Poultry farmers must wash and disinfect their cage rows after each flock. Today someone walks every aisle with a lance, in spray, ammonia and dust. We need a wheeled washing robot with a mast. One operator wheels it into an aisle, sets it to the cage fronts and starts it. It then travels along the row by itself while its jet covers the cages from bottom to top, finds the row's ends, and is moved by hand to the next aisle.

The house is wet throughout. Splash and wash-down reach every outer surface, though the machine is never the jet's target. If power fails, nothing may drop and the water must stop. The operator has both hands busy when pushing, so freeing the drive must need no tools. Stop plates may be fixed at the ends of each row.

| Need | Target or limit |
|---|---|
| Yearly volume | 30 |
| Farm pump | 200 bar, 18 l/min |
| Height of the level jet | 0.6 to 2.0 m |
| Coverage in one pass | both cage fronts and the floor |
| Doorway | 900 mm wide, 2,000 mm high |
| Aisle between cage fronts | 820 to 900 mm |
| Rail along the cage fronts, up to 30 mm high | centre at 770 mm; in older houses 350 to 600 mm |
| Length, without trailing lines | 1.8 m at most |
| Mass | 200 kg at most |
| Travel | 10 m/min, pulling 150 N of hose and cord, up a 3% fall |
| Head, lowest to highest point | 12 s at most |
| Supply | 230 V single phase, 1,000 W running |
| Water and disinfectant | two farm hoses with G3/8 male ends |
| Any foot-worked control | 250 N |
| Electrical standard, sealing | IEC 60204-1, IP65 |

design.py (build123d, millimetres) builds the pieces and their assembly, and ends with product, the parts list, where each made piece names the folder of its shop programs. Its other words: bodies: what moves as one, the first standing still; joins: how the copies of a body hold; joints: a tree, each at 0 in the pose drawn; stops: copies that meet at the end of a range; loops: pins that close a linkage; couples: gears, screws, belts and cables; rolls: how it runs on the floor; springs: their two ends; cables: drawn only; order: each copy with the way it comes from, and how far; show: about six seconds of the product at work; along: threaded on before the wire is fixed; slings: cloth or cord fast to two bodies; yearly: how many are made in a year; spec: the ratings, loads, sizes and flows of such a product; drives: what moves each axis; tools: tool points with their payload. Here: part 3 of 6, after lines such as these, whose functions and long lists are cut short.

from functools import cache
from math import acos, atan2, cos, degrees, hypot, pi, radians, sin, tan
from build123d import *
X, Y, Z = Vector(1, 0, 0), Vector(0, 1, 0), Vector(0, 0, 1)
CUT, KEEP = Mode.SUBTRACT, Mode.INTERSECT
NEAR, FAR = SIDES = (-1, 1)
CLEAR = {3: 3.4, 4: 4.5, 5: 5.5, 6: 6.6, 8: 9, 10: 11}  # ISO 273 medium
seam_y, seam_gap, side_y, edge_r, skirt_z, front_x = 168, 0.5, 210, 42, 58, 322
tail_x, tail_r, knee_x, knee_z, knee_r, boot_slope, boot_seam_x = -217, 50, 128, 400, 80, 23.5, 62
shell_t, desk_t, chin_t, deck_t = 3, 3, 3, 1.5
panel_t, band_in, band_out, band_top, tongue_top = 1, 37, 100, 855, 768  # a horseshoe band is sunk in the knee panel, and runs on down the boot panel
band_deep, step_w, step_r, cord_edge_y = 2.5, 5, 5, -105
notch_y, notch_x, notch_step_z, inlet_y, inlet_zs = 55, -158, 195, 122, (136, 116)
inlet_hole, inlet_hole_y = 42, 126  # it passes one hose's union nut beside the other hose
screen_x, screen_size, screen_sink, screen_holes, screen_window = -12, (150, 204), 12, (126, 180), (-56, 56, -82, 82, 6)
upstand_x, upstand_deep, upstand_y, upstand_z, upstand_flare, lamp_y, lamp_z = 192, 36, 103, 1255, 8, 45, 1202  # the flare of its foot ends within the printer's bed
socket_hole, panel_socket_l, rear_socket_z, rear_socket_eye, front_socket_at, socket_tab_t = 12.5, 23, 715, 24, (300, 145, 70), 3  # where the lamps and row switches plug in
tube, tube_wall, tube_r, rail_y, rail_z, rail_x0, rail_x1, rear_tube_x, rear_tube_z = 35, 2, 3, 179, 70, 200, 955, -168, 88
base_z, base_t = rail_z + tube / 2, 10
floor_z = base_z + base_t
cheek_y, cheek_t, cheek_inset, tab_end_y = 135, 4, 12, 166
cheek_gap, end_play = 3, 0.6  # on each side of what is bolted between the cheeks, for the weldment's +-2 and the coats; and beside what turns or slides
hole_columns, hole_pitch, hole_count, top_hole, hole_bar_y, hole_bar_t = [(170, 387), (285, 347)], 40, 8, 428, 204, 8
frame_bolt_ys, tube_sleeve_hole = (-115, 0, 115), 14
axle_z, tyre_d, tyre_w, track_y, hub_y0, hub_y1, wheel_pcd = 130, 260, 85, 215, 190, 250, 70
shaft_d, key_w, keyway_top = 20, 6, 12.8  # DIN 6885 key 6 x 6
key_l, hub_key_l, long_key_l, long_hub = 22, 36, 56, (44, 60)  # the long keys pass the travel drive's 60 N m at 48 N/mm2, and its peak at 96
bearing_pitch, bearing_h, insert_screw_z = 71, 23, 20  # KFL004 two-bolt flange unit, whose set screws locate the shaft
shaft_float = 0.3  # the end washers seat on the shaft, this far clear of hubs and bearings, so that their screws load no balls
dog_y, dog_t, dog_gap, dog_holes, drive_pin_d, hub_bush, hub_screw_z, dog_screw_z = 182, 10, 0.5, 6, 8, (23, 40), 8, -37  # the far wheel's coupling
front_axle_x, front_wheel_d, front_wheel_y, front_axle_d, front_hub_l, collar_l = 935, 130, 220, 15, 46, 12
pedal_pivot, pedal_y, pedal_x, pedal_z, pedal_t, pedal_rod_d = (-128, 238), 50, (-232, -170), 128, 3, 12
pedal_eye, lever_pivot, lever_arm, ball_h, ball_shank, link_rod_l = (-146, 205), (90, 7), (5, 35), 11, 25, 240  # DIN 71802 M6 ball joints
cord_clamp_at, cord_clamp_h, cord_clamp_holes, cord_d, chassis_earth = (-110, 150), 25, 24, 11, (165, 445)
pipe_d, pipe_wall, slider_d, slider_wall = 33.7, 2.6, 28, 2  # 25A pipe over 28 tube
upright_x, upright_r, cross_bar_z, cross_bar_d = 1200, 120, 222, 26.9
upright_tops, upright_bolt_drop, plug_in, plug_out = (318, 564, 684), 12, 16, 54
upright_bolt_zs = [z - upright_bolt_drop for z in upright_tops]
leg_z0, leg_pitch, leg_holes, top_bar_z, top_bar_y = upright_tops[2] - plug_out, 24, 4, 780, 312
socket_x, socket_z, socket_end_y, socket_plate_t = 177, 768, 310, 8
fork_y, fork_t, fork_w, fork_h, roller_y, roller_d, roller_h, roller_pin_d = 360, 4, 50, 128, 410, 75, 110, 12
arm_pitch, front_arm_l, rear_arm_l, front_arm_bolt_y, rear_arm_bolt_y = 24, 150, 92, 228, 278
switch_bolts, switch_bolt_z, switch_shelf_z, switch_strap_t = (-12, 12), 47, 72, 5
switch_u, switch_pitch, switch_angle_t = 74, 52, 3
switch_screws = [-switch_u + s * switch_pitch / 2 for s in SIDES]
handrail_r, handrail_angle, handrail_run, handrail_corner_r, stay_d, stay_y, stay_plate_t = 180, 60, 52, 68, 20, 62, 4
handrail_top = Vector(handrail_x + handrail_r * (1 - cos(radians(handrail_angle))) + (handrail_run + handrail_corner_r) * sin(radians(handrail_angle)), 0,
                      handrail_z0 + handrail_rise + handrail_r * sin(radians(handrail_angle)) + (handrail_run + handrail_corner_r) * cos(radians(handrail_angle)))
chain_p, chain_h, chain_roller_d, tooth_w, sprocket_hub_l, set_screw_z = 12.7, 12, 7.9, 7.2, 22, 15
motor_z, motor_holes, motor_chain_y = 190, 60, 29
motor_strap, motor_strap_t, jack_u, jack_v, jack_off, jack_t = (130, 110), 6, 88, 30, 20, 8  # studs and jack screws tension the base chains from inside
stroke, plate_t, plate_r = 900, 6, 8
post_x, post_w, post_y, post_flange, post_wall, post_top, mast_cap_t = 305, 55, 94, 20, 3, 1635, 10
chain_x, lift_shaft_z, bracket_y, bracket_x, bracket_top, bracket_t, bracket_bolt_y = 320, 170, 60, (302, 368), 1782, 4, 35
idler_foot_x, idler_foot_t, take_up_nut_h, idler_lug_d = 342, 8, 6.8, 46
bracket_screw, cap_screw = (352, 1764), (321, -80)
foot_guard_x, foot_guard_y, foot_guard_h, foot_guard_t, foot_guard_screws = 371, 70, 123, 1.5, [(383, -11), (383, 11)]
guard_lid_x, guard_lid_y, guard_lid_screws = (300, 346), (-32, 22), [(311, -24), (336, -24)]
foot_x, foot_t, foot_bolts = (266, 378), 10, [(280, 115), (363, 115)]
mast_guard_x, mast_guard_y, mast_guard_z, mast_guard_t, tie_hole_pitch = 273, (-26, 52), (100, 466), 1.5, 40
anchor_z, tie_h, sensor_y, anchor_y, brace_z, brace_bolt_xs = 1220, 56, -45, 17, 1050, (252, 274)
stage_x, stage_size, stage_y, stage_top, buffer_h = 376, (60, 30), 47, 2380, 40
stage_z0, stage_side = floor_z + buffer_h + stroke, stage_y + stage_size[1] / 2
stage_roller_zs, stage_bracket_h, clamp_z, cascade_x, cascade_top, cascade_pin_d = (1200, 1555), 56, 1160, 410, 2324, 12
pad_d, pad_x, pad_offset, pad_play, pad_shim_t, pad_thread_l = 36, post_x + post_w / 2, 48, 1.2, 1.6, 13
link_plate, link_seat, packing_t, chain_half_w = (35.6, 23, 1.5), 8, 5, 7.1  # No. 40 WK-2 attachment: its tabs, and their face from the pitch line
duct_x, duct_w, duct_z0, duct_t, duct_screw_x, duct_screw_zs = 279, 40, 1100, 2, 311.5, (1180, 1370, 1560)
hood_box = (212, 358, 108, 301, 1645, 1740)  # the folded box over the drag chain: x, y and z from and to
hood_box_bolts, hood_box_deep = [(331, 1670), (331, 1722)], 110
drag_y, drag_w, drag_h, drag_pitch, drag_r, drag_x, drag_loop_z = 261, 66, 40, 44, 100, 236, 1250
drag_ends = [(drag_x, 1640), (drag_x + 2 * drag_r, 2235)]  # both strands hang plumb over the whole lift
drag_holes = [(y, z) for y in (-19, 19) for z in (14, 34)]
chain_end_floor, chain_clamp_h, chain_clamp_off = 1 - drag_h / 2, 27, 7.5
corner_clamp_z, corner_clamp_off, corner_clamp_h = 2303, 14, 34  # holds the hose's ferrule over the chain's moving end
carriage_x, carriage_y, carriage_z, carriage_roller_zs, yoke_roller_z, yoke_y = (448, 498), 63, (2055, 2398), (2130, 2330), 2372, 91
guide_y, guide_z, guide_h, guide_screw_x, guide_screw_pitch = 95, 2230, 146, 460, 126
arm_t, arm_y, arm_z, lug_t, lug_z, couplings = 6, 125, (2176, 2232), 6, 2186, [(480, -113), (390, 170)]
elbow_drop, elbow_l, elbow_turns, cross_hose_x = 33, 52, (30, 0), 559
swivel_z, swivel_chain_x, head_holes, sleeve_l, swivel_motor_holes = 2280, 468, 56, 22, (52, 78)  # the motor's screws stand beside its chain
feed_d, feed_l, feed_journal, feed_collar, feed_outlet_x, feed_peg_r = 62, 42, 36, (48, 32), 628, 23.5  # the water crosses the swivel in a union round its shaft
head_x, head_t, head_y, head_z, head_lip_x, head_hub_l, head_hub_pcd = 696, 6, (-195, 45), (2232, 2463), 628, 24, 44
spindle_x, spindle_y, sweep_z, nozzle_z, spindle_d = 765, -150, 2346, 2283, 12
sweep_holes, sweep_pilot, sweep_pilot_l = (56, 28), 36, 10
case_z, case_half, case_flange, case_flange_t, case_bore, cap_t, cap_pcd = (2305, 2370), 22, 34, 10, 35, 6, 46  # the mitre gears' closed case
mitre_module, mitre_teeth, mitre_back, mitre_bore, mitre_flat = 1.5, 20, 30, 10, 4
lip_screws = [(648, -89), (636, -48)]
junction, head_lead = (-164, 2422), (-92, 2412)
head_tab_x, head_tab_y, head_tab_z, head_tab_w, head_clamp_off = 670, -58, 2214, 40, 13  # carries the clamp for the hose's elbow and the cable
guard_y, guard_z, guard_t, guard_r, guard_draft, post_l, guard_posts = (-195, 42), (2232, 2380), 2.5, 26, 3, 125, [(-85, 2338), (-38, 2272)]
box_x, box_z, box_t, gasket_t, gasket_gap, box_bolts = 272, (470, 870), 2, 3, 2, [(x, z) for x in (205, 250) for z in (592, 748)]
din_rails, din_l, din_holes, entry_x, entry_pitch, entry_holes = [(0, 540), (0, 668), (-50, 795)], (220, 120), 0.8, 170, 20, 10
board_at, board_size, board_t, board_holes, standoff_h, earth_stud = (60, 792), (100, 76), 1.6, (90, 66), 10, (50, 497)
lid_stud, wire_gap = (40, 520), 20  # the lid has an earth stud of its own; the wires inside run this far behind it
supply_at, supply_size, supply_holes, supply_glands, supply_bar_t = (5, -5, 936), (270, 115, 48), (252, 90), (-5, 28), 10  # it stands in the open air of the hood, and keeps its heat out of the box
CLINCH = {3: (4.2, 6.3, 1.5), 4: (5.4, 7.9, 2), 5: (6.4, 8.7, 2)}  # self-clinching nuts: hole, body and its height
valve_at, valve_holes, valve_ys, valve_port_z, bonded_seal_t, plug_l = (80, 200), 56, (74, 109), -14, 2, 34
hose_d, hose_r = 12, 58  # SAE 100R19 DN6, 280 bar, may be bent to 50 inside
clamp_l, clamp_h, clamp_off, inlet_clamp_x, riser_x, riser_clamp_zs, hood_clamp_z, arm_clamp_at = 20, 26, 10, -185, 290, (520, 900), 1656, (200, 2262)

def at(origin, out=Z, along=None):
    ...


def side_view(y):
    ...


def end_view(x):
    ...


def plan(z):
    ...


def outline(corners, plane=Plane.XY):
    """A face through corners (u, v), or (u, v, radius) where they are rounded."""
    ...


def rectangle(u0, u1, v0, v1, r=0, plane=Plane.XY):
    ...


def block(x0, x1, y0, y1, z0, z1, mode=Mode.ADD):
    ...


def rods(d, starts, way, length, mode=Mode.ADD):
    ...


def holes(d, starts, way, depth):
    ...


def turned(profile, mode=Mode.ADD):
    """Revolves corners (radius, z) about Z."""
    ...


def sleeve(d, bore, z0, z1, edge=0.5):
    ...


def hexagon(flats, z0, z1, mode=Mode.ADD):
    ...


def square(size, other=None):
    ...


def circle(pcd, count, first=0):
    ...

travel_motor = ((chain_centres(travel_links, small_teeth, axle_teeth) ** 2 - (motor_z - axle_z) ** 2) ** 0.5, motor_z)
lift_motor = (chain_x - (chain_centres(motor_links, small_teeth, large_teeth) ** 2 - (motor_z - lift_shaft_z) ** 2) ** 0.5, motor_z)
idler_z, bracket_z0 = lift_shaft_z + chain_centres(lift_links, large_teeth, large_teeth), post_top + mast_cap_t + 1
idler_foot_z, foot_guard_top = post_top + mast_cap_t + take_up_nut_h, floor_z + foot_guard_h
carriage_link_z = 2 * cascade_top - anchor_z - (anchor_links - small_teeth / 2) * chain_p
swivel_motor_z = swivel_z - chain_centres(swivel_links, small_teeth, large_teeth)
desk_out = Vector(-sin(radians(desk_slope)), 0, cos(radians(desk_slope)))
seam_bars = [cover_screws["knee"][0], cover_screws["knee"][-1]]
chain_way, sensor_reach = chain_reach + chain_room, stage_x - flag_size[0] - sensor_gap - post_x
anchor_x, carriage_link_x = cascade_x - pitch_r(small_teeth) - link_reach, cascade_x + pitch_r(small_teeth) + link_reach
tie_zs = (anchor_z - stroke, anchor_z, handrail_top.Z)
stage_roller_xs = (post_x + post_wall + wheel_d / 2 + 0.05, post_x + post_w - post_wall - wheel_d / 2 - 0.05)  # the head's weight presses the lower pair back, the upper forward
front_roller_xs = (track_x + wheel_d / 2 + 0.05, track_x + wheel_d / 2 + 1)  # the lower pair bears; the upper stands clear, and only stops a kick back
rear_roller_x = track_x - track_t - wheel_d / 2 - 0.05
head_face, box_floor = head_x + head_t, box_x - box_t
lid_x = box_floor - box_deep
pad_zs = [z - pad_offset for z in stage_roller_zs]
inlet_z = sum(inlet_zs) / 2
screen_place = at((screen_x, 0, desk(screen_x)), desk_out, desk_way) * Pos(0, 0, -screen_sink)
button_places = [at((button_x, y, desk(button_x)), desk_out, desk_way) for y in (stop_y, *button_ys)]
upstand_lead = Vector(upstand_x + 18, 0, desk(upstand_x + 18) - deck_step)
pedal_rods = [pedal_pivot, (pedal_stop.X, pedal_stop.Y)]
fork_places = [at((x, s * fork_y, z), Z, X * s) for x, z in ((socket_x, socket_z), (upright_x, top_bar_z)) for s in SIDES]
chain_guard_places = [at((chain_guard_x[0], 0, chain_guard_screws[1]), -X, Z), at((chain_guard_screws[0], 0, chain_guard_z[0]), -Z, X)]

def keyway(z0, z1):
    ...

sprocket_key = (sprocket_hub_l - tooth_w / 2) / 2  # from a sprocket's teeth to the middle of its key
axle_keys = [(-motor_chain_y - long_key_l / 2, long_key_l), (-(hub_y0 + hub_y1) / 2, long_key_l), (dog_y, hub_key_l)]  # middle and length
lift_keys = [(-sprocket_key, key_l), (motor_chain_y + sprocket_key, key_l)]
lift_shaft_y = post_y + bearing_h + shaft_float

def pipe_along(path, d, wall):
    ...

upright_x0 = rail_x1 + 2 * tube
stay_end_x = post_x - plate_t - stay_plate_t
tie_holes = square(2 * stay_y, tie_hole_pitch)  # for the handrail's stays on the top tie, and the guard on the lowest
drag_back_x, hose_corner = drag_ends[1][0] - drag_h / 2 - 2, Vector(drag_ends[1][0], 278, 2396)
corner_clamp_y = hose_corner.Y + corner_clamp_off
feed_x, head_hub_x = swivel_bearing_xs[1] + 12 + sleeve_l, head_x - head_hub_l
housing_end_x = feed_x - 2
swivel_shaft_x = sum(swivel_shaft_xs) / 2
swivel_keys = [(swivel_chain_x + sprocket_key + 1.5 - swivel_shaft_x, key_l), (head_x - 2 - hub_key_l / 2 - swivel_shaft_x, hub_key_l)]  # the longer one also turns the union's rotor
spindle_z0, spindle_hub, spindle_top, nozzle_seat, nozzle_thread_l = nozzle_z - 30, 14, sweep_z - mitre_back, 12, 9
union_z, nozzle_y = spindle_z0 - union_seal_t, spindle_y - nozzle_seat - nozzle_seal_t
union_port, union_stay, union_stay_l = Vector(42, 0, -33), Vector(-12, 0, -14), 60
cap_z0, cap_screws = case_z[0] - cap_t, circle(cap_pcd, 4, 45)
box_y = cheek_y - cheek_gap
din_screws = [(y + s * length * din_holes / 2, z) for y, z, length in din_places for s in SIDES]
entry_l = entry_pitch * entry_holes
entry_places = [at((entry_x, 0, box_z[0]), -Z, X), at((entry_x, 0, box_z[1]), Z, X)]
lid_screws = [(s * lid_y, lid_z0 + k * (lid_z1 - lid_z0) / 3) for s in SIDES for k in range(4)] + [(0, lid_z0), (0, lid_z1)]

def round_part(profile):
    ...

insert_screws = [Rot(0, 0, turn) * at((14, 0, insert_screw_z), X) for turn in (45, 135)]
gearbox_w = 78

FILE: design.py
# sockets of the keyed plugs, on the units that carry them
worm_socket, swivel_socket, encoder_socket = at((-9, 171, 56)), at((-35, -63, -38), -X), at((0, 17, -101), Y)
valve_sockets, switch_socket = [at((s * 20, -25, 65)) for s in SIDES], at((0, 0, -16), -Z)
button_socket, screen_socket, panel_socket = at((0, 0, -28), -Z), at((44, -70, -20), X), Pos(0, 0, panel_socket_l - 8)


def socket(d, *places):
    with Locations(*places):
        Cylinder(d / 2, 16)


def plug(d):
    """A round keyed plug, whose nut screws on a socket of d x 1."""
    with BuildPart() as p:
        r = d / 2
        turned([(0, 0), (r + 2.5, 0), (r + 2.5, 12), (r + 1, 13), (r + 1, plug_l - 8), (r - 1.5, plug_l), (0, plug_l)])
        holes(d, [(0, 0, 0)], Z, 9)
    return p.part


def motor_output(z0, z1, key_z):
    with BuildPart() as p:
        turned([(0, z0), (14, z0), (14, z0 + 8), (shaft_d / 2, z0 + 8), (shaft_d / 2, z1 - 0.5), (shaft_d / 2 - 0.5, z1), (0, z1)])
        with Locations((0, 0, key_z)):
            Box(shaft_d / 2 + 2.5, key_w, key_l - 2, align=(Align.MIN, Align.CENTER, Align.CENTER))
    return p.part


def output_bore(z0, z1):
    turned([(0, z0 - 0.05), (14.05, z0 - 0.05), (14.05, z0 + 8.05), (shaft_d / 2 + 0.05, z0 + 8.05), (shaft_d / 2 + 0.05, z1), (0, z1)], CUT)


lever_z = cheek_y - pedal_y


def worm_gearmotor(freewheel):
    with BuildPart() as p:
        extrude(rectangle(-50, 72, -50, 50, 14), gearbox_w, Z)
        rods(76, [(40, 50, gearbox_w / 2)], Y, 150)
        rods(68, [(40, 200, gearbox_w / 2)], Y, 36)  # brake and encoder
        block(-22, 4, 150, 192, 22, 56)  # terminal box
        socket(17, worm_socket)
        if freewheel:
            u, v = lever_pivot
            block(72, u + 10, v - 10, v + 10, 65, lever_z - 0.05)
            rods(8, [(u, v, 65)], Z, lever_z - 60)
            rods(12, [(u, v, lever_z + 4.05)], Z, 1.5)
        output_bore(gearbox_w - 20, gearbox_w)
        holes(CLEAR[8], [(u, v, 0) for u, v in square(motor_holes)], Z, gearbox_w)
    return p.part


def make_freewheel_lever():
    with BuildPart() as p:
        with BuildSketch():
            SlotCenterPoint(Vector(*lever_arm) / 2, lever_arm, 16)
        extrude(amount=4)
        holes(8.1, [(0, 0, 0)], Z, 4)
        holes(CLEAR[6], [(*lever_arm, 0)], Z, 4)
    return p.part


def make_ball_stud():
    with BuildPart() as p:
        turned([(0, -12.5), (2.5, -12.5), (3, -12), (3, 0), (2.5, 0), (2.5, ball_h), (0, ball_h)])
        hexagon(8, 0, 3)
        with Locations((0, 0, ball_h)):
            Sphere(5)
    return p.part


def make_ball_socket():
    with BuildPart() as p:
        turned([(0, ball_h - 5), (7.5, ball_h - 5, 2), (7.5, ball_h + 7.5, 6), (0, ball_h + 7.5)])
        rods(9.5, [(0, 0, ball_h)], X, ball_shank)
        holes(6, [(ball_shank, 0, ball_h)], -X, 14)
        holes(7, [(0, 0, 0)], Z, ball_h)
        with Locations((0, 0, ball_h)):
            Sphere(5.08, mode=CUT)
    return p.part


motor_teeth_z = cheek_y - motor_chain_y


def make_motor_output():
    return motor_output(gearbox_w - 20, motor_teeth_z + tooth_w / 2, motor_teeth_z - sprocket_key)


def make_swivel_gearmotor():
    with BuildPart() as p:
        block(-38, 38, -50, 50, -76, 0)
        extrude(outline([(-35, -62), (-24, -73), (24, -73), (35, -62), (35, -14), (24, -3), (-24, -3), (-35, -14)], side_view(0)), 106, Y, both=True)
        extrude(rectangle(-38, 38, -76, 0, 5, side_view(-106)), 8, Y)
        rods(64, [(0, -106, -38)], -Y, 10)
        rods(7, [(u, -106, v - 38) for u, v in square(62)], -Y, 3)  # the end cap's screws
        rods(66, [(0, 106, -38)], Y, 70)
        block(-22, 22, -96, -50, -80, -70)
        socket(17, swivel_socket)
        output_bore(-20, 0)
        holes(6, [(u, v, 0) for u, v in square(*swivel_motor_holes)], -Z, 13)
    return p.part


swivel_teeth_z = carriage_x[1] - swivel_chain_x


def make_swivel_output():
    return motor_output(-20, swivel_teeth_z + tooth_w / 2, swivel_teeth_z - sprocket_key)


def make_sweep_gearmotor():
    with BuildPart() as p:
        extrude(rectangle(-42, 42, -36, 36, 3), 76, -Z)
        extrude(outline([(-33, -62), (-25, -70), (25, -70), (33, -62), (33, -14), (25, -6), (-25, -6), (-33, -14)], end_view(42)), 112, X)
        block(146, 160, -35, 35, -72, -5)
        block(-43, -42, -20, 26, -68, -18)  # rating plate
        sleeve(sweep_pilot - 0.03, 0, -1, sweep_pilot_l)
        turned([(0, -20.05), (9.05, -20.05), (9.05, -11.95), (6.05, -11.95), (6.05, sweep_pilot_l), (0, sweep_pilot_l)], CUT)
        holes(5, [(u, v, 0) for u, v in square(*sweep_holes)], -Z, 13)
    return p.part


def make_sweep_encoder():
    with BuildPart() as p:
        turned([(0, -76), (31, -76), (31, -88, 3), (17, -88), (17, -113, 3), (0, -113)])
        socket(12, encoder_socket)
    return p.part


def make_sweep_output():
    with BuildPart() as p:
        seat = spindle_x - mitre_back - head_x
        turned([(0, -20), (9, -20), (9, -12), (6, -12), (6, seat), (mitre_bore / 2, seat), (mitre_bore / 2, seat + 19), (0, seat + 19)])
        block(-6, 6, mitre_flat, 6, seat, seat + 19, CUT)
    return p.part


def make_mitre_gear():
    """About the apex of its pitch cone, the hub toward -Z; the set screw comes from -Y."""
    cone = mitre_module * mitre_teeth / 2 * 2 ** 0.5
    flank = [(-1.85, 1.42), (-0.7, 1.3), (0, 1.07), (0.7, 0.78), (1.45, 0.36)]  # height over the pitch cone and half thickness, at the heel

    def section(depth):
        corners = []
        for k in range(mitre_teeth):
            for rise, half in [(r, -h) for r, h in flank] + flank[::-1]:
                tilt = pi / 4 + rise / cone
                turn = 2 * pi * (k + 0.25) / mitre_teeth + half / (cone * sin(tilt))
                corners.append((depth * tan(tilt) * cos(turn), depth * tan(tilt) * sin(turn)))
        return outline(corners, plan(-depth))

    with BuildPart() as p:
        loft([section(17), section(9)], ruled=True)
        turned([(0, -17), (13, -17), (16.5, -13.5), (12.2, -9.2), (8.6, -12), (0, -12)], KEEP)
        rods(24, [(0, 0, -mitre_back)], Z, mitre_back - 16.5)
        holes(mitre_bore, [(0, 0, -mitre_back)], Z, mitre_back)
        holes(5, [(0, 0, 7 - mitre_back)], -Y, 13)
    return p.part


def make_nozzle():  # G1/4
    with BuildPart() as p:
        turned([(3, -nozzle_thread_l), (6.578, -nozzle_thread_l), (6.578, 0), (10, 0), (10, 18), (6, 26), (0.7, 26), (0.7, 20), (3, 16)])
        hexagon(19, 0, 8)
        holes(6, [(0, 0, 0)], Z, 8)
    return p.part


def make_union_rotor():  # M12 x 1
    with BuildPart() as p:
        hexagon(19, -4, 13)
        turned([(0, -4), (7, -4), (7, -14), (10, -14), (10, -20), (7, -20), (7, -26), (0, -26)])
        holes(spindle_d, [(0, 0, 0)], Z, 13)
        holes(7, [(0, 0, -26)], Z, 26)
    return p.part


def make_union_body():
    with BuildPart() as p:
        turned([(0, -42), (19, -42, 3), (19, -8, 3), (7.05, -8), (7.05, -13.95), (10.05, -13.95), (10.05, -20.05), (7.05, -20.05), (7.05, -26.05), (3.5, -26.05),
                (3.5, -37), (0, -37)])
        rods(15, [union_port], -X, 30)
        holes(7, [union_port], -X, union_port.X)
        rods(11, [union_stay], -X, 9)
        holes(6, [union_stay], -X, 9)
    return p.part


def threaded_rod(length):
    with BuildPart() as p:
        sleeve(6, 0, -length, 0)
    return p.part


bulkhead_l, corner_l = 18, 50


def make_hose_coupling():
    with BuildPart() as p:  # ISO 8434-1 8L bulkhead end below (M14 x 1.5, with its 24 degree cone), crimped hose end above
        end = -lug_t - bulkhead_l
        turned([(0, end), (7, end), (7, 0), (9.5, 0), (9.5, 34), (8, 36), (8, 62), (9, 64), (9, 104), (0, 104)])
        for z0, z1, flats in ((0, 12, 22), (22, 33, 21), (40, 56, 19), (58, 66, 19)):
            hexagon(flats, z0, z1)
        turned([(0, end), (5, end), (4, end + 4.7), (0, end + 4.7)], CUT)
        holes(6, [(0, 0, end)], Z, 140)
        holes(hose_d, [(0, 0, 104)], -Z, 15)
    return p.part


def make_hose_elbow():
    with BuildPart() as p:  # its swivel nut draws the sealing cone into the coupling's, clear of the lug
        end = -bulkhead_l
        hexagon(19, end - 6, end + 10)
        hexagon(17, -elbow_drop - 9, end - 6)
        rods(15, [(0, 0, -elbow_drop)], X, elbow_l)
        rods(19, [(16, 0, -elbow_drop)], X, 10)
        turned([(0, end + 10), (7, end + 10), (7, end - 1), (5, end - 1), (5, end), (4, end + 4.7), (0, end + 4.7)], CUT)
        holes(6, [(0, 0, 0)], -Z, elbow_drop + 4)
        holes(7, [(0, 0, -elbow_drop)], X, elbow_l)
    return p.part


def make_hose_tail():
    with BuildPart() as p:  # a straight hose end, with the elbow's swivel nut and sealing cone
        hexagon(19, -10, 6)
        rods(15, [(0, 0, 6)], Z, hose_tail_l - 6)
        turned([(0, -10), (7, -10), (7, 1), (5, 1), (5, 0), (4, -4.7), (0, -4.7)], CUT)
        holes(6, [(0, 0, -5)], Z, hose_tail_l + 5)
    return p.part


# The swivel union's two ports, in the frame of the swivel's axis: each is an ISO 8434-1 8L stub (M14 x 1.5, with its 24 degree cone).
head_clamp_z, feed_port_z, hose_tail_l = head_tab_z - clamp_h / 2, feed_x - 1 + feed_l / 2, 40
feed_elbow = Vector(head_clamp_z - swivel_z, -head_tab_y - head_clamp_off, 0)
feed_way = feed_elbow.normalized()
feed_inlet = at((feed_d / 2 + 14, 0, feed_port_z), X, Z)
feed_outlet = at(feed_elbow - feed_way * (elbow_drop - bulkhead_l) + Z * feed_outlet_x, feed_way, Z)


def cone_stub(place, length, bore_l):
    end = Plane(place)
    rods(14, [end.origin], -end.z_dir, length)
    holes(6, [end.origin], -end.z_dir, bore_l)
    with Locations(place):
        Cone(4, 5, 4.7, align=(Align.CENTER, Align.CENTER, Align.MAX), mode=CUT)


def make_swivel_union_body():  # a groove in its bore leads the water round the rotor; its seals and bearings are left undrawn
    z0, z1, r, z = feed_x - 1, feed_x - 1 + feed_l, feed_journal / 2 + 0.05, feed_port_z
    with BuildPart() as p:
        turned([(r, z0), (feed_d / 2, z0, 3), (feed_d / 2, z1, 3), (r, z1), (r, z1 - 3.95), (r + 2, z1 - 3.95), (r + 2, z1 - 8.05), (r, z1 - 8.05),
                (r, z + 4), (r + 3, z + 4), (r + 3, z - 4), (r, z - 4)])
        cone_stub(feed_inlet, 16, feed_d / 2 + 14 - r)
        holes(7.3, [(-feed_peg_r, 0, z0)], Z, 4)
    return p.part


def make_swivel_union_rotor():
    r, (collar, collar_l), z1, way_r = feed_journal / 2, feed_collar, feed_x - 1 + feed_l, (feed_journal + shaft_d) / 4
    reach = feed_elbow.length - elbow_drop + bulkhead_l
    with BuildPart() as p:
        turned([(shaft_d / 2, feed_x), (r, feed_x), (r, z1 - 8), (r + 2, z1 - 8), (r + 2, z1 - 4), (r, z1 - 4), (r, z1 + 1), (collar / 2, z1 + 1, 2),
                (collar / 2, z1 + 1 + collar_l, 2), (r, z1 + 1 + collar_l), (r, head_hub_x), (shaft_d / 2, head_hub_x)])
        keyway(feed_x, head_hub_x)
        cone_stub(feed_outlet, reach - r, reach - way_r + 1)
        holes(5, [feed_way * way_r + Z * (feed_port_z - 3)], Z, feed_outlet_x - feed_port_z + 7)
        holes(4, [feed_way * way_r + Z * feed_port_z], feed_way, r)
    return p.part


def make_hose_corner():
    with BuildPart() as p:  # a swivel elbow between two hoses
        hexagon(21, -14, 12)
        rods(16, [(0, 0, -105)], Z, 95)
        hexagon(20, -62, -44)
        rods(16, [(0, 0, 0)], X, corner_l)
        rods(21, [(18, 0, 0)], X, 14)
        holes(7, [(0, 0, 3)], -Z, 110)
        holes(7, [(0, 0, 0)], X, corner_l)
        holes(hose_d, [(corner_l, 0, 0)], -X, 15)
    return p.part


def make_inlet_union():
    with BuildPart() as p:  # G3/8 union nut on a crimped tail
        turned([(0, 0), (9, 0), (9, 28), (6, 28), (6, 44), (0, 44)])
        hexagon(24, 42, 60)
        holes(7, [(0, 0, 0)], Z, 60)
        holes(hose_d, [(0, 0, 0)], Z, 15)
        holes(16.662, [(0, 0, 48)], Z, 12)
    return p.part


strainer_l, hose_nut_l = 54, 44
port_z, strainer_x = valve_at[1] + valve_port_z, valve_at[0] - 40 - bonded_seal_t
hose_nut_x = strainer_x - strainer_l + 10
valve_outlet = Vector(valve_at[0] + 20, cheek_y - 65, valve_at[1] + 50)
inlet_bend, inlet_way = Vector(tail_x - 18, inlet_y, inlet_zs[0]), Vector(-31, -6, -16).normalized()
inlet_unions = [(inlet_bend + inlet_way * 30, inlet_way), (Vector(-386, 22, 12), Vector(-1, -1, 0), Vector(1, -1, 0))]
link_hose_bend = Vector(*couplings[1], hose_corner.Z)
link_hose_way = (link_hose_bend - hose_corner).normalized()


def hose(*corners):
    with BuildPart() as p:
        with BuildLine() as line:
            FilletPolyline(*corners, radius=hose_r)
        pipe_along(line.wire(), hose_d, 2.5)
    return p.part


def to_strainer(k, reach=0):
    """From the inlet clamp up to a strainer's hose nut."""
    end = hose_nut_x - hose_nut_l
    return [(inlet_clamp_x + 46, inlet_y, inlet_zs[k]), (end - 40, valve_ys[k], port_z), (end + reach, valve_ys[k], port_z)]


def make_inlet_hose():
    return hose(inlet_unions[0][0] + inlet_way * 15, inlet_bend, *to_strainer(0, 15))


def make_link_hose():
    return hose(hose_corner + link_hose_way * (corner_l - 15), link_hose_bend, (*couplings[1], lug_z + lug_t + 89))


def make_valve_block():
    with BuildPart() as p:
        block(-40, 40, -80, 0, -30, 20)
        rods(36, [(s * 20, -25, 20) for s in SIDES], Z, 45)
        socket(12, *valve_sockets)
        rods(18, [valve_outlet - (valve_at[0], cheek_y, valve_at[1])], -Z, 30)  # the riser's end fitting
        holes(16.662, [(-40, y - cheek_y, valve_port_z) for y in valve_ys], X, 11)
        holes(6, [(s * valve_holes / 2, 0, 0) for s in SIDES], -Y, 12)
    return p.part


def make_strainer():
    with BuildPart() as p:  # G3/8 at both ends: a flat shoulder for the bonded seal, and a 60 degree cone (ISO 8434-6) for the hose
        z0, z1, z2 = -10 - bonded_seal_t, strainer_l - 14, strainer_l
        turned([(0, z0), (8.331, z0), (8.331, 0), (11, 0), (11, z1), (8.331, z1), (8.331, z2), (6.5, z2), (4, z2 - 4.3), (0, z2 - 4.3)])
        hexagon(22, z1 - 12, z1)
        holes(7, [(0, 0, z0)], Z, z2 - z0)
    return p.part


def make_hose_nut():
    with BuildPart() as p:  # G3/8 swivel nut and sealing cone on a crimped tail
        hexagon(22, 0, 16)
        rods(18, [(0, 0, 16)], Z, hose_nut_l - 16)
        turned([(0, 0), (8.331, 0), (8.331, 11), (6.5, 11), (6.5, 10), (4, 5.7), (0, 5.7)], CUT)
        holes(7, [(0, 0, 0)], Z, hose_nut_l)
        holes(hose_d, [(0, 0, hose_nut_l)], -Z, 15)
    return p.part


def line_clamp(*bores, off=clamp_off, high=clamp_h, level=clamp_h / 2):  # for one or two hoses or cables; its two halves are drawn as one
    wide = off + max(10, bores[0] / 2 + 3)
    with BuildPart() as p:
        extrude(rectangle(-clamp_l / 2, clamp_l / 2, -wide, wide if len(bores) > 1 else 8, 3), high, Z)
        for d, s in zip(bores, SIDES):
            holes(d, [(-clamp_l / 2, s * off, level)], X, clamp_l)
        holes(CLEAR[6], [(0, 0, 0)], Z, high)
    return p.part


def make_chain_clamp():  # grips both cables in an end bracket of the drag chain, on two of its screws; its two halves are drawn as one
    x0, (y, z0), (_, z1) = chain_end_floor, *drag_holes[:2]
    with BuildPart() as p:
        extrude(rectangle(y - chain_clamp_off - 6, y + chain_clamp_off + 6, z0 - 7, z1 + 7, 2, end_view(x0)), chain_clamp_h, X)
        holes(8, [(0, y + s * chain_clamp_off, z0 - 7) for s in SIDES], Z, z1 - z0 + 14)
        holes(CLEAR[4], [(x0, y, z) for z in (z0, z1)], X, chain_clamp_h)
    return p.part


ferrule_clip_off = 13.5


def make_ferrule_clip():
    with BuildPart() as p:
        for d, x in ((18, 0), (8, ferrule_clip_off)):
            rods(d + 2.4, [(x, 0, 0)], Z, 6)
        for d, x in ((18, 0), (8, ferrule_clip_off)):
            holes(d, [(x, 0, 0)], Z, 6)
    return p.part

def make_hose_grommet():  # slit, so that it goes round both hoses
    with BuildPart() as p:
        rods(inlet_hole, [(tail_x, inlet_hole_y, inlet_z)], X, panel_t)
        rods(inlet_hole + 2.4, [(x, inlet_hole_y, inlet_z) for x in (tail_x - 1.5, tail_x + panel_t)], X, 1.5)
        holes(hose_d, [(tail_x - 2, inlet_y, z) for z in inlet_zs], X, 8)
    return p.part


def make_edge_trim():  # keeps the mains cord off the panel's cut edge
    with BuildPart() as p:
        x0, x1, y = tail_x, tail_x + panel_t, cord_edge_y + 0.5
        extrude(outline([(x0 - 1.2, y - 6), (x0, y - 6), (x0, y), (x1, y), (x1, y - 6), (x1 + 1.2, y - 6), (x1 + 1.2, y + 2.5, 1.5), (x0 - 1.2, y + 2.5, 1.5)], plan(skirt_z + 4)), 128, Z)
    return p.part


def make_power_supply():
    long, wide, high = supply_size
    with BuildPart() as p:
        extrude(rectangle(-long / 2, long / 2, -wide / 2, wide / 2, 4), 3, Z)
        block(18 - long / 2, long / 2 - 18, -wide / 2, wide / 2, 3, high - 10)
        with Locations((0, 0, high - 5)), GridLocations(1, (wide - 3) / 10, 1, 11):
            Box(long - 36, 3, 10)
        rods(18, [(long / 2 - 18, y, 22) for y in supply_glands], X, 10)
        holes(CLEAR[5], [(u, v, 0) for u, v in square(*supply_holes)], Z, 3)
    return p.part


def make_buffer():
    return round_part([(0, -base_t), (4, -base_t), (4, 0), (20, 0), (20, buffer_h, 2), (0, buffer_h)])


def make_proximity_switch():
    return round_part([(0, -24), (5.5, -24), (6, -23.5), (6, sensor_reach), (0, sensor_reach)])


def row_switch(way):
    with BuildPart() as p:
        extrude(rectangle(-114, -36, 0, 42, 4, side_view(0)), 40, Y)
        block(-106, -44, -2, 0, 4, 38)  # lid
        extrude(rectangle(-146, -114, 4, 38, 6, side_view(3)), 34, Y)
        rods(22, [(-36, 20, 21)], X, 20)  # gland
        rods(16, [(-130, 3, 21)], -Y, 14)
        block(-135, -125, -11, -7, -80, 21)  # lever
        rods(20, [(-130, -7, -80)], -Y, 12)
        holes(5, [(u, 20, 0) for u in switch_screws], Z, 12)
    return p.part if way < 0 else mirror(p.part, Plane.YZ)


def make_screen():
    with BuildPart() as p:
        extrude(rectangle(-72, 72, -99, 99, 5), 6.5, Z)
        block(-54, 54, -80, 80, -32, 0)
        block(-48, 48, -82, 82, 6, 7, CUT)
        block(screen_socket.position.X, 54, -80, -56, -32, -8, CUT)
        socket(12, screen_socket)
        holes(4, [(u, v, 0) for u, v in square(*screen_holes)], Z, 5.8)
    return p.part


def button(*head):
    with BuildPart() as p:
        back = button_socket.position.Z
        turned([(0, back), (10, back), (10, -14), (11, -14), (11, 0), (15, 0), *head])
        socket(12, button_socket)
    return p.part


def make_stop_button():
    return button((15, 8), (12, 10), (12, 18), (20, 20), (20, 27, 3), (0, 29))


def make_push_button():
    return button((15, 3, 1), (12, 3), (12, 4), (0, 4))


def make_panel_socket():  # it stands through its wall from behind; its nut and its plug share the thread
    return round_part([(0, -9), (5, -9), (5, -4), (7.5, -4), (7.5, 0), (6, 0), (6, panel_socket_l), (0, panel_socket_l)])


def make_lamp():
    with BuildPart() as p:
        extrude(rectangle(-13, 13, -17, 17, 1), 3, Z)
        rods(16, [(0, 0, 0)], -Z, 20)
    return p.part


def make_junction_box():
    with BuildPart() as p:
        block(-28, 0, -26, 26, -25, 25)
        rods(14, [(-28, s * 13, 8) for s in SIDES], -X, 10)  # glands
        holes(5, [(0, s * 14, 0) for s in SIDES], -X, 13)
    return p.part


def din_rail(length):  # EN 60715, 35 x 7.5
    with BuildPart() as p:
        half = [(0, 13.5), (-6.5, 13.5), (-6.5, 17.5), (-7.5, 17.5), (-7.5, 12.5), (-1, 12.5)]
        extrude(outline(half + [(x, -z) for x, z in half[::-1]], side_view(0)), length / 2, Y, both=True)
        holes(CLEAR[4], [(0, s * length * din_holes / 2, 0) for s in SIDES], -X, 1)
    return p.part


def din_unit(width, high, deep):
    """A case that clips on a top-hat rail, with a step for its terminals above and below."""
    with BuildPart() as p:
        block(-deep + 14, -4, -width / 2, width / 2, -high / 2, high / 2)
        block(-deep, -4, -width / 2, width / 2, -high / 2 + 16, high / 2 - 16)
        block(-7.5, -6.5, -width, width, -17.5, 17.5, CUT)
        block(-7.5, 0, -width, width, -17, 17, CUT)
    return p.part


def make_entry_plate():  # its grommets have one hole, two or none, to suit their cables, and are drawn as plain holes
    with BuildPart() as p:
        extrude(rectangle(-15, 15, -entry_l / 2 - 20, entry_l / 2 + 20, 5), 8, Z)
        holes(12, [(0, entry_pitch * (k + 0.5) - entry_l / 2, 0) for k in range(entry_holes)], Z, 8)
        holes(CLEAR[4], [(0, s * (entry_l / 2 + 12), 0) for s in SIDES], Z, 8)
    return p.part


def make_board_spacer():
    with BuildPart() as p:
        hexagon(5.5, 0, standoff_h)
        rods(3, [(0, 0, 0)], -Z, 4)
        holes(3, [(0, 0, standoff_h)], -Z, 6)
    return p.part


duct_l = post_top - 6 - duct_z0


def duct_section(half):
    """Mirrors half a section about the duct's middle."""
    extrude(outline(half + [(duct_w - u, v) for u, v in half[::-1]]), duct_l, Z)


def make_duct():
    with BuildPart() as p:
        t, top = duct_t, duct_w - duct_t
        duct_section([(0, 0), (0, top), (t + 0.6, top), (t + 0.6, top - 2), (t, top - 2), (t, t)])
        holes(CLEAR[4], [(duct_screw_x - duct_x, 0, z - duct_z0) for z in duct_screw_zs], Y, t)
    return p.part


def make_duct_cover():
    with BuildPart() as p:
        t, top = duct_t, duct_w - duct_t
        duct_section([(0, duct_w), (0, top), (t + 0.6, top), (t + 0.6, top - 2), (t + 0.1, top - 2), (t + 0.7, top - 4), (t + 1.6, top - 4), (t + 1.6, top)])
    return p.part


clip_h = 6.5  # its cable passes over the cross bolts' heads


def make_cable_clip():
    with BuildPart() as p:
        block(-8, 8, -7, 7, 0, clip_h + 5)
        holes(7, [(-8, 0, clip_h)], X, 16)
    return p.part


def grommet(hole, bore, wall):
    r, lip = hole / 2, hole / 2 + 1.2
    return round_part([(bore / 2, -wall - 1.5), (lip, -wall - 1.5, 1), (lip, -wall), (r, -wall), (r, 0), (lip, 0), (lip, 1.5, 1), (bore / 2, 1.5)])


def clinch_nut(d):
    hole, body, high = CLINCH[d]
    return round_part([(d / 2, -0.9), (hole / 2, -0.9), (hole / 2, 0), (body / 2, 0), (body / 2, high), (d / 2, high)])


def make_cord_clamp():  # its two halves are drawn as one
    with BuildPart() as p:
        extrude(rectangle(-12, 12, -18, 18, 4), cord_clamp_h, Z)
        holes(cord_d, [(-12, 0, cord_clamp_h / 2)], X, 24)
        holes(CLEAR[4], [(0, s * cord_clamp_holes / 2, 0) for s in SIDES], Z, cord_clamp_h)
    return p.part


def make_earth_stud():
    return round_part([(0, 0), (2.5, 0), (2.5, 15.4), (1.9, 16), (0, 16)])


def make_earth_lug():
    with BuildPart() as p:
        extrude(rectangle(-5, 15, -5, 5, 4), 1, Z)
        rods(5, [(11, 0, 0)], Z, 10)
        holes(5.3, [(0, 0, 0)], Z, 1)
    return p.part


def make_mains_plug():
    with BuildPart() as p:
        turned([(0, 0), (9, 0), (12, 22), (22, 34), (22, 176, 3), (0, 176)])
        extrude(rectangle(-22, 26, -30, 30, 10, plan(36)), 90, Z)
        rods(14, [(26, 0, z) for z in (56, 81, 106)], X, 3)  # off, on and test
    return p.part


# ---------------------------------------------------------------- where the copies stand
def across(x, y, z):
    """On both sides of the machine, facing outward."""
    return [at((x, s * y, z), Y * s, X) for s in SIDES]


def on_y(x, z, y=0):
    return at((x, y, z), Y, X)


def chain_place(y):
    return at((0, y, 0), -Y, X)


seam_places = [at(Vector(x, 0, z) - out * depth, out, Y.cross(out)) for x, z, out, depth in seam_bars]
shimmed = [pedal_rods[::-1], [(x, brace_z) for x in brace_bolt_xs], box_bolts[2::-2], box_bolts[3::-2]]  # pairs of screws: a shim's slot ends at the first, and opens past the second
shim_places = [at((a[0], s * (cheek_y - cheek_gap), a[1]), Y * s, (b[0] - a[0], 0, b[1] - a[1])) for a, b in shimmed for s in SIDES]
wheel_places, front_wheel_places = across(0, track_y, axle_z), across(front_axle_x, front_wheel_y, front_wheel_d / 2)
axle_bearings = across(0, cheek_y + cheek_t, axle_z)
lift_bearings = [p * Rot(0, 0, 90) for p in across(chain_x, post_y, lift_shaft_z)]
travel_place, lift_place = at((travel_motor[0], -cheek_y, travel_motor[1]), Y, -X), at((lift_motor[0], cheek_y, lift_motor[1]), -Y, X)
swivel_place, sweep_place = at((carriage_x[1], 0, swivel_motor_z), -X, Z), at((head_x, spindle_y, sweep_z), X, Y)
small_sprockets = [p * Pos(0, 0, z) * Rot(180, 0, 0) for p, z in ((travel_place, motor_teeth_z), (lift_place, motor_teeth_z), (swivel_place, swivel_teeth_z))]
large_sprockets = [at((chain_x, y, lift_shaft_z), Y * s, X) for y, s in zip((0, motor_chain_y), SIDES)] + [at((swivel_chain_x, 0, swivel_z), X, Z)]
axle_sprocket = at((0, -motor_chain_y, axle_z), -Y, X)
swivel_axis = at((0, 0, swivel_z), X, Z)
keyed_shafts = [(on_y(0, axle_z), axle_keys), (on_y(chain_x, lift_shaft_z), lift_keys), (swivel_axis * Pos(0, 0, swivel_shaft_x), swivel_keys)]
key_places = {size: [p * Pos(0, 0, z) for p, keys in keyed_shafts for z, length in keys if length == size] for size in (key_l, hub_key_l, long_key_l)}
end_washers = [*across(0, hub_y1 + shaft_float, axle_z), *across(front_axle_x, front_wheel_y + front_hub_l / 2 + 0.3, front_wheel_d / 2), *across(chain_x, lift_shaft_y, lift_shaft_z),
               at((swivel_chain_x - tooth_w / 2, 0, swivel_z), -X), at((head_face, 0, swivel_z), X), *across(chain_x, bracket_y, idler_z)]
stage_rollers = [p for x, z in zip(stage_roller_xs, stage_roller_zs) for p in across(x, stage_side + plate_t, z)]
track_rollers = stage_rollers + [p for x, z in zip(front_roller_xs, carriage_roller_zs) for p in across(x, carriage_y, z)] \
    + [at((rear_roller_x, s * yoke_y, yoke_roller_z), Y * -s) for s in SIDES]
packing_places = [at((stage_x - plate_t, 0, clamp_z), -X, Y), at((anchor_x, 0, anchor_z), X, Y), at((carriage_link_x, 0, carriage_link_z), -X, Y)]
link_places = [p * Pos(0, 0, packing_t) for p in packing_places]
pad_places = [p for z in pad_zs for p in across(pad_x, stage_side + plate_t, z)]
base_motors = (travel_place, lift_place)
jack_places = [p * at((jack_u, jack_v, 0), X, Y) for p in base_motors]
collar_places = across(front_axle_x, rail_y - tube / 2, front_wheel_d / 2)
roller_pin_ends = [p * Rot(0, turn, 0) * Pos(0, roller_y - fork_y, fork_h / 2) for p in fork_places for turn in (0, 180)]
extension_places = [Pos(upright_x, s * rail_y, z) for z in upright_tops[:2] for s in SIDES]
swivel_motor_screws = [at((carriage_x[1] - plate_t, u, swivel_motor_z + v), -X) for v, u in square(*swivel_motor_holes)]
duct_screws = [at((duct_screw_x, post_y + duct_t, z), Y) for z in duct_screw_zs]
supply_bar_xs = [supply_at[0] + s * supply_holes[0] / 2 for s in SIDES]
clamp_places = {  # and the wall that each is bolted through
    "inlet": (at((inlet_clamp_x, cheek_y, inlet_z), -Y, X), cheek_t), "lower": (at((riser_x + clamp_off, cheek_y, riser_clamp_zs[0]), -Y, -Z), cheek_t),
    "upper": (at((riser_x + clamp_off, cheek_y, riser_clamp_zs[1]), -Y, -Z), cheek_t), "arm": (at((drag_back_x, *arm_clamp_at), X, Z), arm_t),
    "head": (at((head_tab_x, head_tab_y, head_tab_z), -Z, X), head_t)}
hood_clamp = at((riser_x - clamp_off, hood_box[2] + 2, hood_clamp_z), Y, -Z)
corner_clamp = at((drag_back_x, corner_clamp_y, corner_clamp_z), X, -Z)
hose_tail, head_elbow = swivel_axis * feed_inlet, swivel_axis * feed_outlet * Pos(0, 0, -bulkhead_l) * Rot(180, 0, 0)
head_loop_side = (Vector(feed_port_z, 0) - Vector(*couplings[0])).normalized().cross(Z)
cascade_washers = across(cascade_x, stage_side, cascade_top)
brace_washers = [p for x in brace_bolt_xs for p in across(x, cheek_y + cheek_t, brace_z)]
box_washers = [p for x, z in box_bolts for p in across(x, cheek_y + cheek_t, z)]
switch_places = fork_places[1::2]
lug_places = [Pos(*c, lug_z) for c in couplings]
elbow_places = [p * Rot(0, 0, turn) for p, turn in zip(lug_places, elbow_turns)]
spindle_place, mitre_apex = Pos(spindle_x, spindle_y, 0), (spindle_x, spindle_y, sweep_z)
mitre_places = [at(mitre_apex, X, -Y), at(mitre_apex, Z, X)]
stay_plates = [at((stay_end_x, s * stay_y, handrail_top.Z), X, Y) for s in SIDES]
sensor_places = [at((post_x, sensor_y, z), X) for z in tie_zs[:2]]
lamp_places = [at((upstand_x, s * lamp_y, lamp_z), -X, Y) for s in SIDES]
board_place = at((box_floor - standoff_h, *board_at), -X, -Y)
board_spacers = [board_place * Pos(u, v, -standoff_h) for u, v in square(*board_holes)]
earth_places = [at((box_floor, *earth_stud), -X, Y), on_y(*chassis_earth, -cheek_y), at((lid_x, *lid_stud), X, Z)]
cord_clamp_place = on_y(*cord_clamp_at, -cheek_y)
lever_place = travel_place * Pos(*lever_pivot, lever_z)
link_eyes = [Vector(pedal_eye[0], -pedal_y, pedal_eye[1]), (lever_place * Pos(*lever_arm)).position]
link_way = (link_eyes[1] - link_eyes[0]).normalized()
ball_places = [at(eye, -Y, link_way * -s) for eye, s in zip(link_eyes, SIDES)]
lid_seals = [at((lid_x - box_t, *c), -X) for c in lid_screws]
stay_place = spindle_place * Pos(0, 0, union_z) * at(union_stay, X)
clinch_places = {3: [at((box_x, board_at[0] + u, board_at[1] + v), X) for u, v in square(*board_holes)],
                 4: [at((box_x, *c), X) for c in din_screws] + [p * at((0, s * (entry_l / 2 + 12), -box_t), -Z) for p in entry_places for s in SIDES]
                 + [at((*c, foot_guard_top - foot_guard_t), -Z) for c in guard_lid_screws],
                 5: [p * Rot(180, 0, 0) for x, z in box_bolts for p in across(x, box_y - box_t, z)]}
foot_guard_nuts = (len(clinch_places[4]) - 1, len(clinch_places[4]))
panel_sockets = [(at(upstand_lead, -desk_out), deck_t), (on_y(hole_columns[0][0], rear_socket_z, hole_bar_y - hole_bar_t), hole_bar_t),
                 (at(front_socket_at, X, Y), socket_tab_t)]  # for the lamps, the rear switch and the front switch, and the wall that each stands in
motor_plugs = [travel_place * worm_socket, lift_place * worm_socket, swivel_place * swivel_socket]
small_plugs = [Pos(valve_at[0], cheek_y, valve_at[1]) * p for p in valve_sockets] + [p * switch_socket for p in sensor_places] + [sweep_place * encoder_socket] \
    + [p * button_socket for p in button_places] + [screen_place * screen_socket] + [p * panel_socket for p, _ in panel_sockets]
guide_screws = [p for s in SIDES for p in across(guide_screw_x, guide_y, guide_z + s * guide_screw_pitch / 2)]
plug_at = Vector(-760, 150, 22)
clip_places = [at((770, rail_y - tube / 2, rail_z), -Y, X), at((upright_x0 + 30, rail_y, rail_z + pipe_d / 2), Z, X),
               *[at((upright_x - pipe_d / 2, rail_y, z), -X, Z) for z in (350, 520)]]
din_units = {  # rail, y, width, height, depth
    "Fuses": (0, -85, 50, 70, 60), "Contactor": (0, -37, 45, 77, 86), "Terminals": (0, 16, 60, 62, 60), "Mains terminals": (0, 64, 18, 62, 60), "Breaker": (0, 92, 36, 85, 74),
    "Base driver": (1, -94, 32, 110, 86), "Head driver": (1, -14, 32, 100, 80), "Safety relay": (1, 56, 22.5, 99, 88), "Logic supply": (1, 94, 32, 90, 90),
    "Controller": (2, -55, 110, 90, 75)}  # all that carries mains stands apart, at the far end of its rail
driver_pitch = 40


def din_place(unit, k=0):
    rail, y = din_units[unit][:2]
    return Pos(box_floor, y + k * driver_pitch, din_rails[rail][1])


def facing(points, out):
    return [at(p, out) for p in points]


drag_screws = [facing([(x, drag_y + u, z + v) for u, v in drag_holes], -X) for x, (_, z) in zip((hood_box[0], drag_back_x - arm_t), drag_ends)]
bolt_ends = [(s * bearing_pitch / 2, 0) for s in SIDES]
cross_bolts = [at((upright_x, s * rail_y, z), -X) for z in upright_bolt_zs for s in SIDES] \
    + [at((x, s * y, z)) for x, y, z in ((socket_x, rear_arm_bolt_y, socket_z), (upright_x, front_arm_bolt_y, top_bar_z)) for s in SIDES]
fixings = {  # job: the part, and where its copies stand. What has no lock nut or jam nut goes in with threadlocker, which also seals the control box's threads
    "axle bearing": ("Hex bolt M8x25", [p * Pos(u, v, 9) for p in axle_bearings for u, v in bolt_ends]),
    "lift bearing": ("Hex bolt M8x25", [p * Pos(u, v, 9) for p in lift_bearings for u, v in bolt_ends]),
    "axle bearing nut": ("Lock nut M8", [p * Pos(u, v, -cheek_t) * Rot(180, 0, 0) for p in axle_bearings for u, v in bolt_ends]),
    "lift bearing nut": ("Lock nut M8", [p * Pos(u, v, -post_wall) * Rot(180, 0, 0) for p in lift_bearings for u, v in bolt_ends]),
    "frame": ("Hex bolt M8x80", facing([(rail_x1, y, rail_z) for y in frame_bolt_ys], -X)),
    "frame nut": ("Lock nut M8", facing([(upright_x0, y, rail_z) for y in frame_bolt_ys], X)),
    "shaft end": ("Button screw M8x16", [p * Pos(0, 0, 3) for p in end_washers[:8]]),
    "wheel": ("Hex bolt M8x12", [p * Pos(u, v, 2) for p in wheel_places for u, v in circle(wheel_pcd, 3, 60)]),
    "brace washer": ("Wide washer M6", brace_washers),
    "brace": ("Button screw M6x16", [p * Pos(0, 0, 1.6) for p in brace_washers]),
    "idler bracket": ("Hex bolt M8x50", facing([(chain_x, s * bracket_bolt_y, post_top) for s in SIDES], -Z)),
    "idler lifting nut": ("Hex nut M8", facing([(chain_x, s * bracket_bolt_y, post_top + mast_cap_t) for s in SIDES], Z)),
    "idler locking nut": ("Thin nut M8", facing([(chain_x, s * bracket_bolt_y, idler_foot_z + idler_foot_t) for s in SIDES], Z)),
    "idler pin": ("Hex bolt M8x16", [p * Pos(0, 0, 3) for p in end_washers[8:]]),
    "mast top": ("Button screw M4x16", [Pos(*cap_screw, post_top + mast_cap_t)]),
    "bracket side": ("Button screw M4x8", [at((bracket_screw[0], -bracket_y, bracket_screw[1]), -Y)]),
    "keeper": ("Hex bolt M6x20", [at((chain_x, 0, base_z), -Z)]),
    "foot guard": ("Button screw M5x10", [Pos(*c, floor_z + foot_guard_t) for c in foot_guard_screws]),
    "guard lid": ("Button screw M4x6", [Pos(*c, foot_guard_top + foot_guard_t) for c in guard_lid_screws]),
    "take-up": ("Hex bolt M8x40", [at((cascade_x, 0, stage_z0), -Z)]),
    "take-up nut": ("Thin nut M8", [Pos(cascade_x, 0, stage_z0 + plate_t)]),
    "gearmotor": ("Hex bolt M8x100", [p * at((u, v, -cheek_t - motor_strap_t), -Z) for p in base_motors for u, v in square(motor_holes)]),
    "gearmotor washer": ("Washer M8", [p * Pos(u, v, gearbox_w) for p in base_motors for u, v in square(motor_holes)]),
    "gearmotor nut": ("Lock nut M8", [p * Pos(u, v, gearbox_w + 1.6) for p in base_motors for u, v in square(motor_holes)]),
    "jack": ("Hex bolt M8x40", [p * Pos(0, jack_off, 24) for p in jack_places]),
    "jack nut": ("Thin nut M8", [p * Pos(0, jack_off, jack_t) for p in jack_places]),
    "insert": ("Set screw M4x4", [p * q for p in axle_bearings + lift_bearings for q in insert_screws]),
    "hub": ("Set screw M5x8", [p * at((shaft_d / 2 + 2.5 + 8, 0, z), X) for p, z in zip(wheel_places, (hub_screw_z, dog_screw_z))]),
    "collar": ("Set screw M5x6", [p * at((-front_axle_d / 2 - 6, 0, -collar_l / 2), -X) for p in collar_places]),
    "pad": ("Hex bolt M6x20", [p * at((0, 0, -plate_t - 1.6), -Z) for p in pad_places]),
    "pad shim": ("Wide washer M6", pad_places),
    "pad washer": ("Washer M6", [p * at((0, 0, -plate_t), -Z) for p in pad_places]),
    "clamp": ("Cap screw M6x40", [p * Pos(0, 0, clamp_h) for p, _ in clamp_places.values()] + [hood_clamp * at((0, 0, -2), -Z)]),
    "clamp nut": ("Lock nut M6", [p * at((0, 0, -t), -Z) for p, t in clamp_places.values()] + [hood_clamp * Pos(0, 0, clamp_h)]),
    "duct": ("Button screw M4x6", [p * Pos(0, 0, 0.8) for p in duct_screws]),
    "duct washer": ("Washer M4", duct_screws),
    "union stay nut": ("Thin nut M6", [stay_place * at((0, 0, -9), -Z)]),
    "supply": ("Button screw M5x12", [Pos(*supply_at) * Pos(u, v, 3) for u, v in square(*supply_holes)]),
    "socket": ("Hex bolt M8x25", [p for x, z in hole_columns for p in across(x, side_y + socket_plate_t, z + top_hole)]),
    "mast foot": ("Hex bolt M10x20", facing([(x, s * y, base_z) for x, y in foot_bolts for s in SIDES], -Z)),
    "roller nut": ("Thin nut M10", [p * at((0, 0, -plate_t), -Z) for p in track_rollers]),
    "ball stud nut": ("Lock nut M6", [p * at((0, 0, -t), -Z) for p, t in zip(ball_places, (pedal_t, 4))]),
    "link rod nut": ("Thin nut M6", [p * at((ball_shank, 0, ball_h), X) for p in ball_places]),
    "chain guard": ("Button screw M4x8", chain_guard_places),
    "cord clamp": ("Cap screw M4x30", [cord_clamp_place * Pos(0, s * cord_clamp_holes / 2, cord_clamp_h) for s in SIDES]),
    "bearing cap": ("Button screw M4x16", [spindle_place * at((u, v, cap_z0), -Z) for u, v in cap_screws]),
    "sprocket": ("Set screw M5x6", [p * Pos(shaft_d / 2 + 2.5 + 6, 0, set_screw_z) * Rot(0, 90, 0) for p in (*small_sprockets, *large_sprockets[:2], axle_sprocket)]),
    "mitre": ("Set screw M5x8", [p * Pos(0, -mitre_flat - 8, 7 - mitre_back) * Rot(90, 0, 0) for p in mitre_places]),
    "cross bolt": ("Button screw M6x45", [p * Pos(0, 0, pipe_d / 2) for p in cross_bolts]),
    "cross bolt nut": ("Lock nut M6", [p * Rot(180, 0, 0) * Pos(0, 0, pipe_d / 2) for p in cross_bolts]),
    "chain hood": ("Button screw M6x16", facing([(x, hood_box[2] - plate_t, z) for x, z in hood_box_bolts], -Y)),
    "chain hood nut": ("Lock nut M6", facing([(x, hood_box[2] + 2, z) for x, z in hood_box_bolts], Y)),
    "pedal rod": ("Button screw M6x16", [p for x, z in pedal_rods for p in across(x, cheek_y + cheek_t, z)]),
    "roller pin washer": ("Wide washer M6", roller_pin_ends),
    "roller pin": ("Button screw M6x16", [p * Pos(0, 0, 1.6) for p in roller_pin_ends]),
    "cascade pin washer": ("Wide washer M6", cascade_washers),
    "cascade pin": ("Button screw M6x12", [p * Pos(0, 0, 1.6) for p in cascade_washers]),
    "anchor": ("Button screw M6x12", facing([(post_x - plate_t, anchor_y, anchor_z + s * 14) for s in SIDES], -X)),
    "valve": ("Button screw M6x12", facing([(valve_at[0] + s * valve_holes / 2, cheek_y + cheek_t, valve_at[1]) for s in SIDES], Y)),
    "stay": ("Button screw M6x12", [p * Pos(0, s * tie_hole_pitch / 2, 0) * Rot(180, 0, 0) for p in stay_plates for s in SIDES]),
    "mast guard": ("Button screw M6x8", facing([(post_x - plate_t - mast_guard_t, y, tie_zs[0] + z) for y, z in tie_holes], -X)),
    "switch strap": ("Button screw M6x16", [p * at((u, -switch_strap_t, switch_bolt_z), -Y) for p in switch_places for u in switch_bolts]),
    "switch angle": ("Hex bolt M6x20", [p * at((-way * u, -switch_strap_t - switch_angle_t, switch_bolt_z), -Y) for p, way in zip(switch_places, SIDES) for u in switch_screws]),
    "switch angle nut": ("Lock nut M6", [p * at((-way * u, 0, switch_bolt_z), Y) for p, way in zip(switch_places, SIDES) for u in switch_screws]),
    "switch strap nut": ("Thin nut M6", [p * at((u, fork_t, switch_bolt_z), Y) for p in switch_places for u in switch_bolts]),
    "swivel": ("Cap screw M6x16", facing([(carriage_x[1] - plate_t, u, swivel_z + v) for u, v in square(head_holes)], -X)),
    "swivel motor": ("Cap screw M6x16", [p * Pos(0, 0, 1.6) for p in swivel_motor_screws]),
    "swivel motor washer": ("Washer M6", swivel_motor_screws),
    "side guide washer": ("Wide washer M6", guide_screws),
    "side guide": ("Cap screw M6x40", [p * Pos(0, 0, 1.6) for p in guide_screws]),
    "union peg": ("Cap screw M4x6", [swivel_axis * Pos(-feed_peg_r, 0, housing_end_x)]),
    "head hub": ("Cap screw M5x16", facing([(head_face, u, swivel_z + v) for u, v in circle(head_hub_pcd, 4, 45)], X)),
    "sweep motor": ("Cap screw M5x25", facing([(head_face + case_flange_t, spindle_y + u, sweep_z + v) for u, v in square(*sweep_holes)], X)),
    "junction box": ("Cap screw M5x16", facing([(head_face, junction[0] + s * 14, junction[1]) for s in SIDES], X)),
    "head lip": ("Button screw M4x6", [Pos(*c, head_z[1]) for c in lip_screws]),
    "front axle": ("Hex bolt M6x25", [Pos(front_axle_x, s * rail_y, (front_wheel_d + front_axle_d) / 2 + 25) for s in SIDES]),
    "guard post": ("Button screw M5x16", facing([(head_x, *c) for c in guard_posts], -X)),
    "guard": ("Button screw M5x12", facing([(head_face + post_l + guard_t, *c) for c in guard_posts], X)),
    "box lid": ("Button screw M5x12", [p * Pos(0, 0, 1) for p in lid_seals]),
    "row switch": ("Button screw M5x12", [p * at((-way * u, 20, switch_shelf_z - switch_angle_t), -Z) for p, way in zip(switch_places, SIDES) for u in switch_screws]),
    "control box washer": ("Washer M5", box_washers),
    "control box": ("Button screw M5x16", [p * Pos(0, 0, 1) for p in box_washers]),
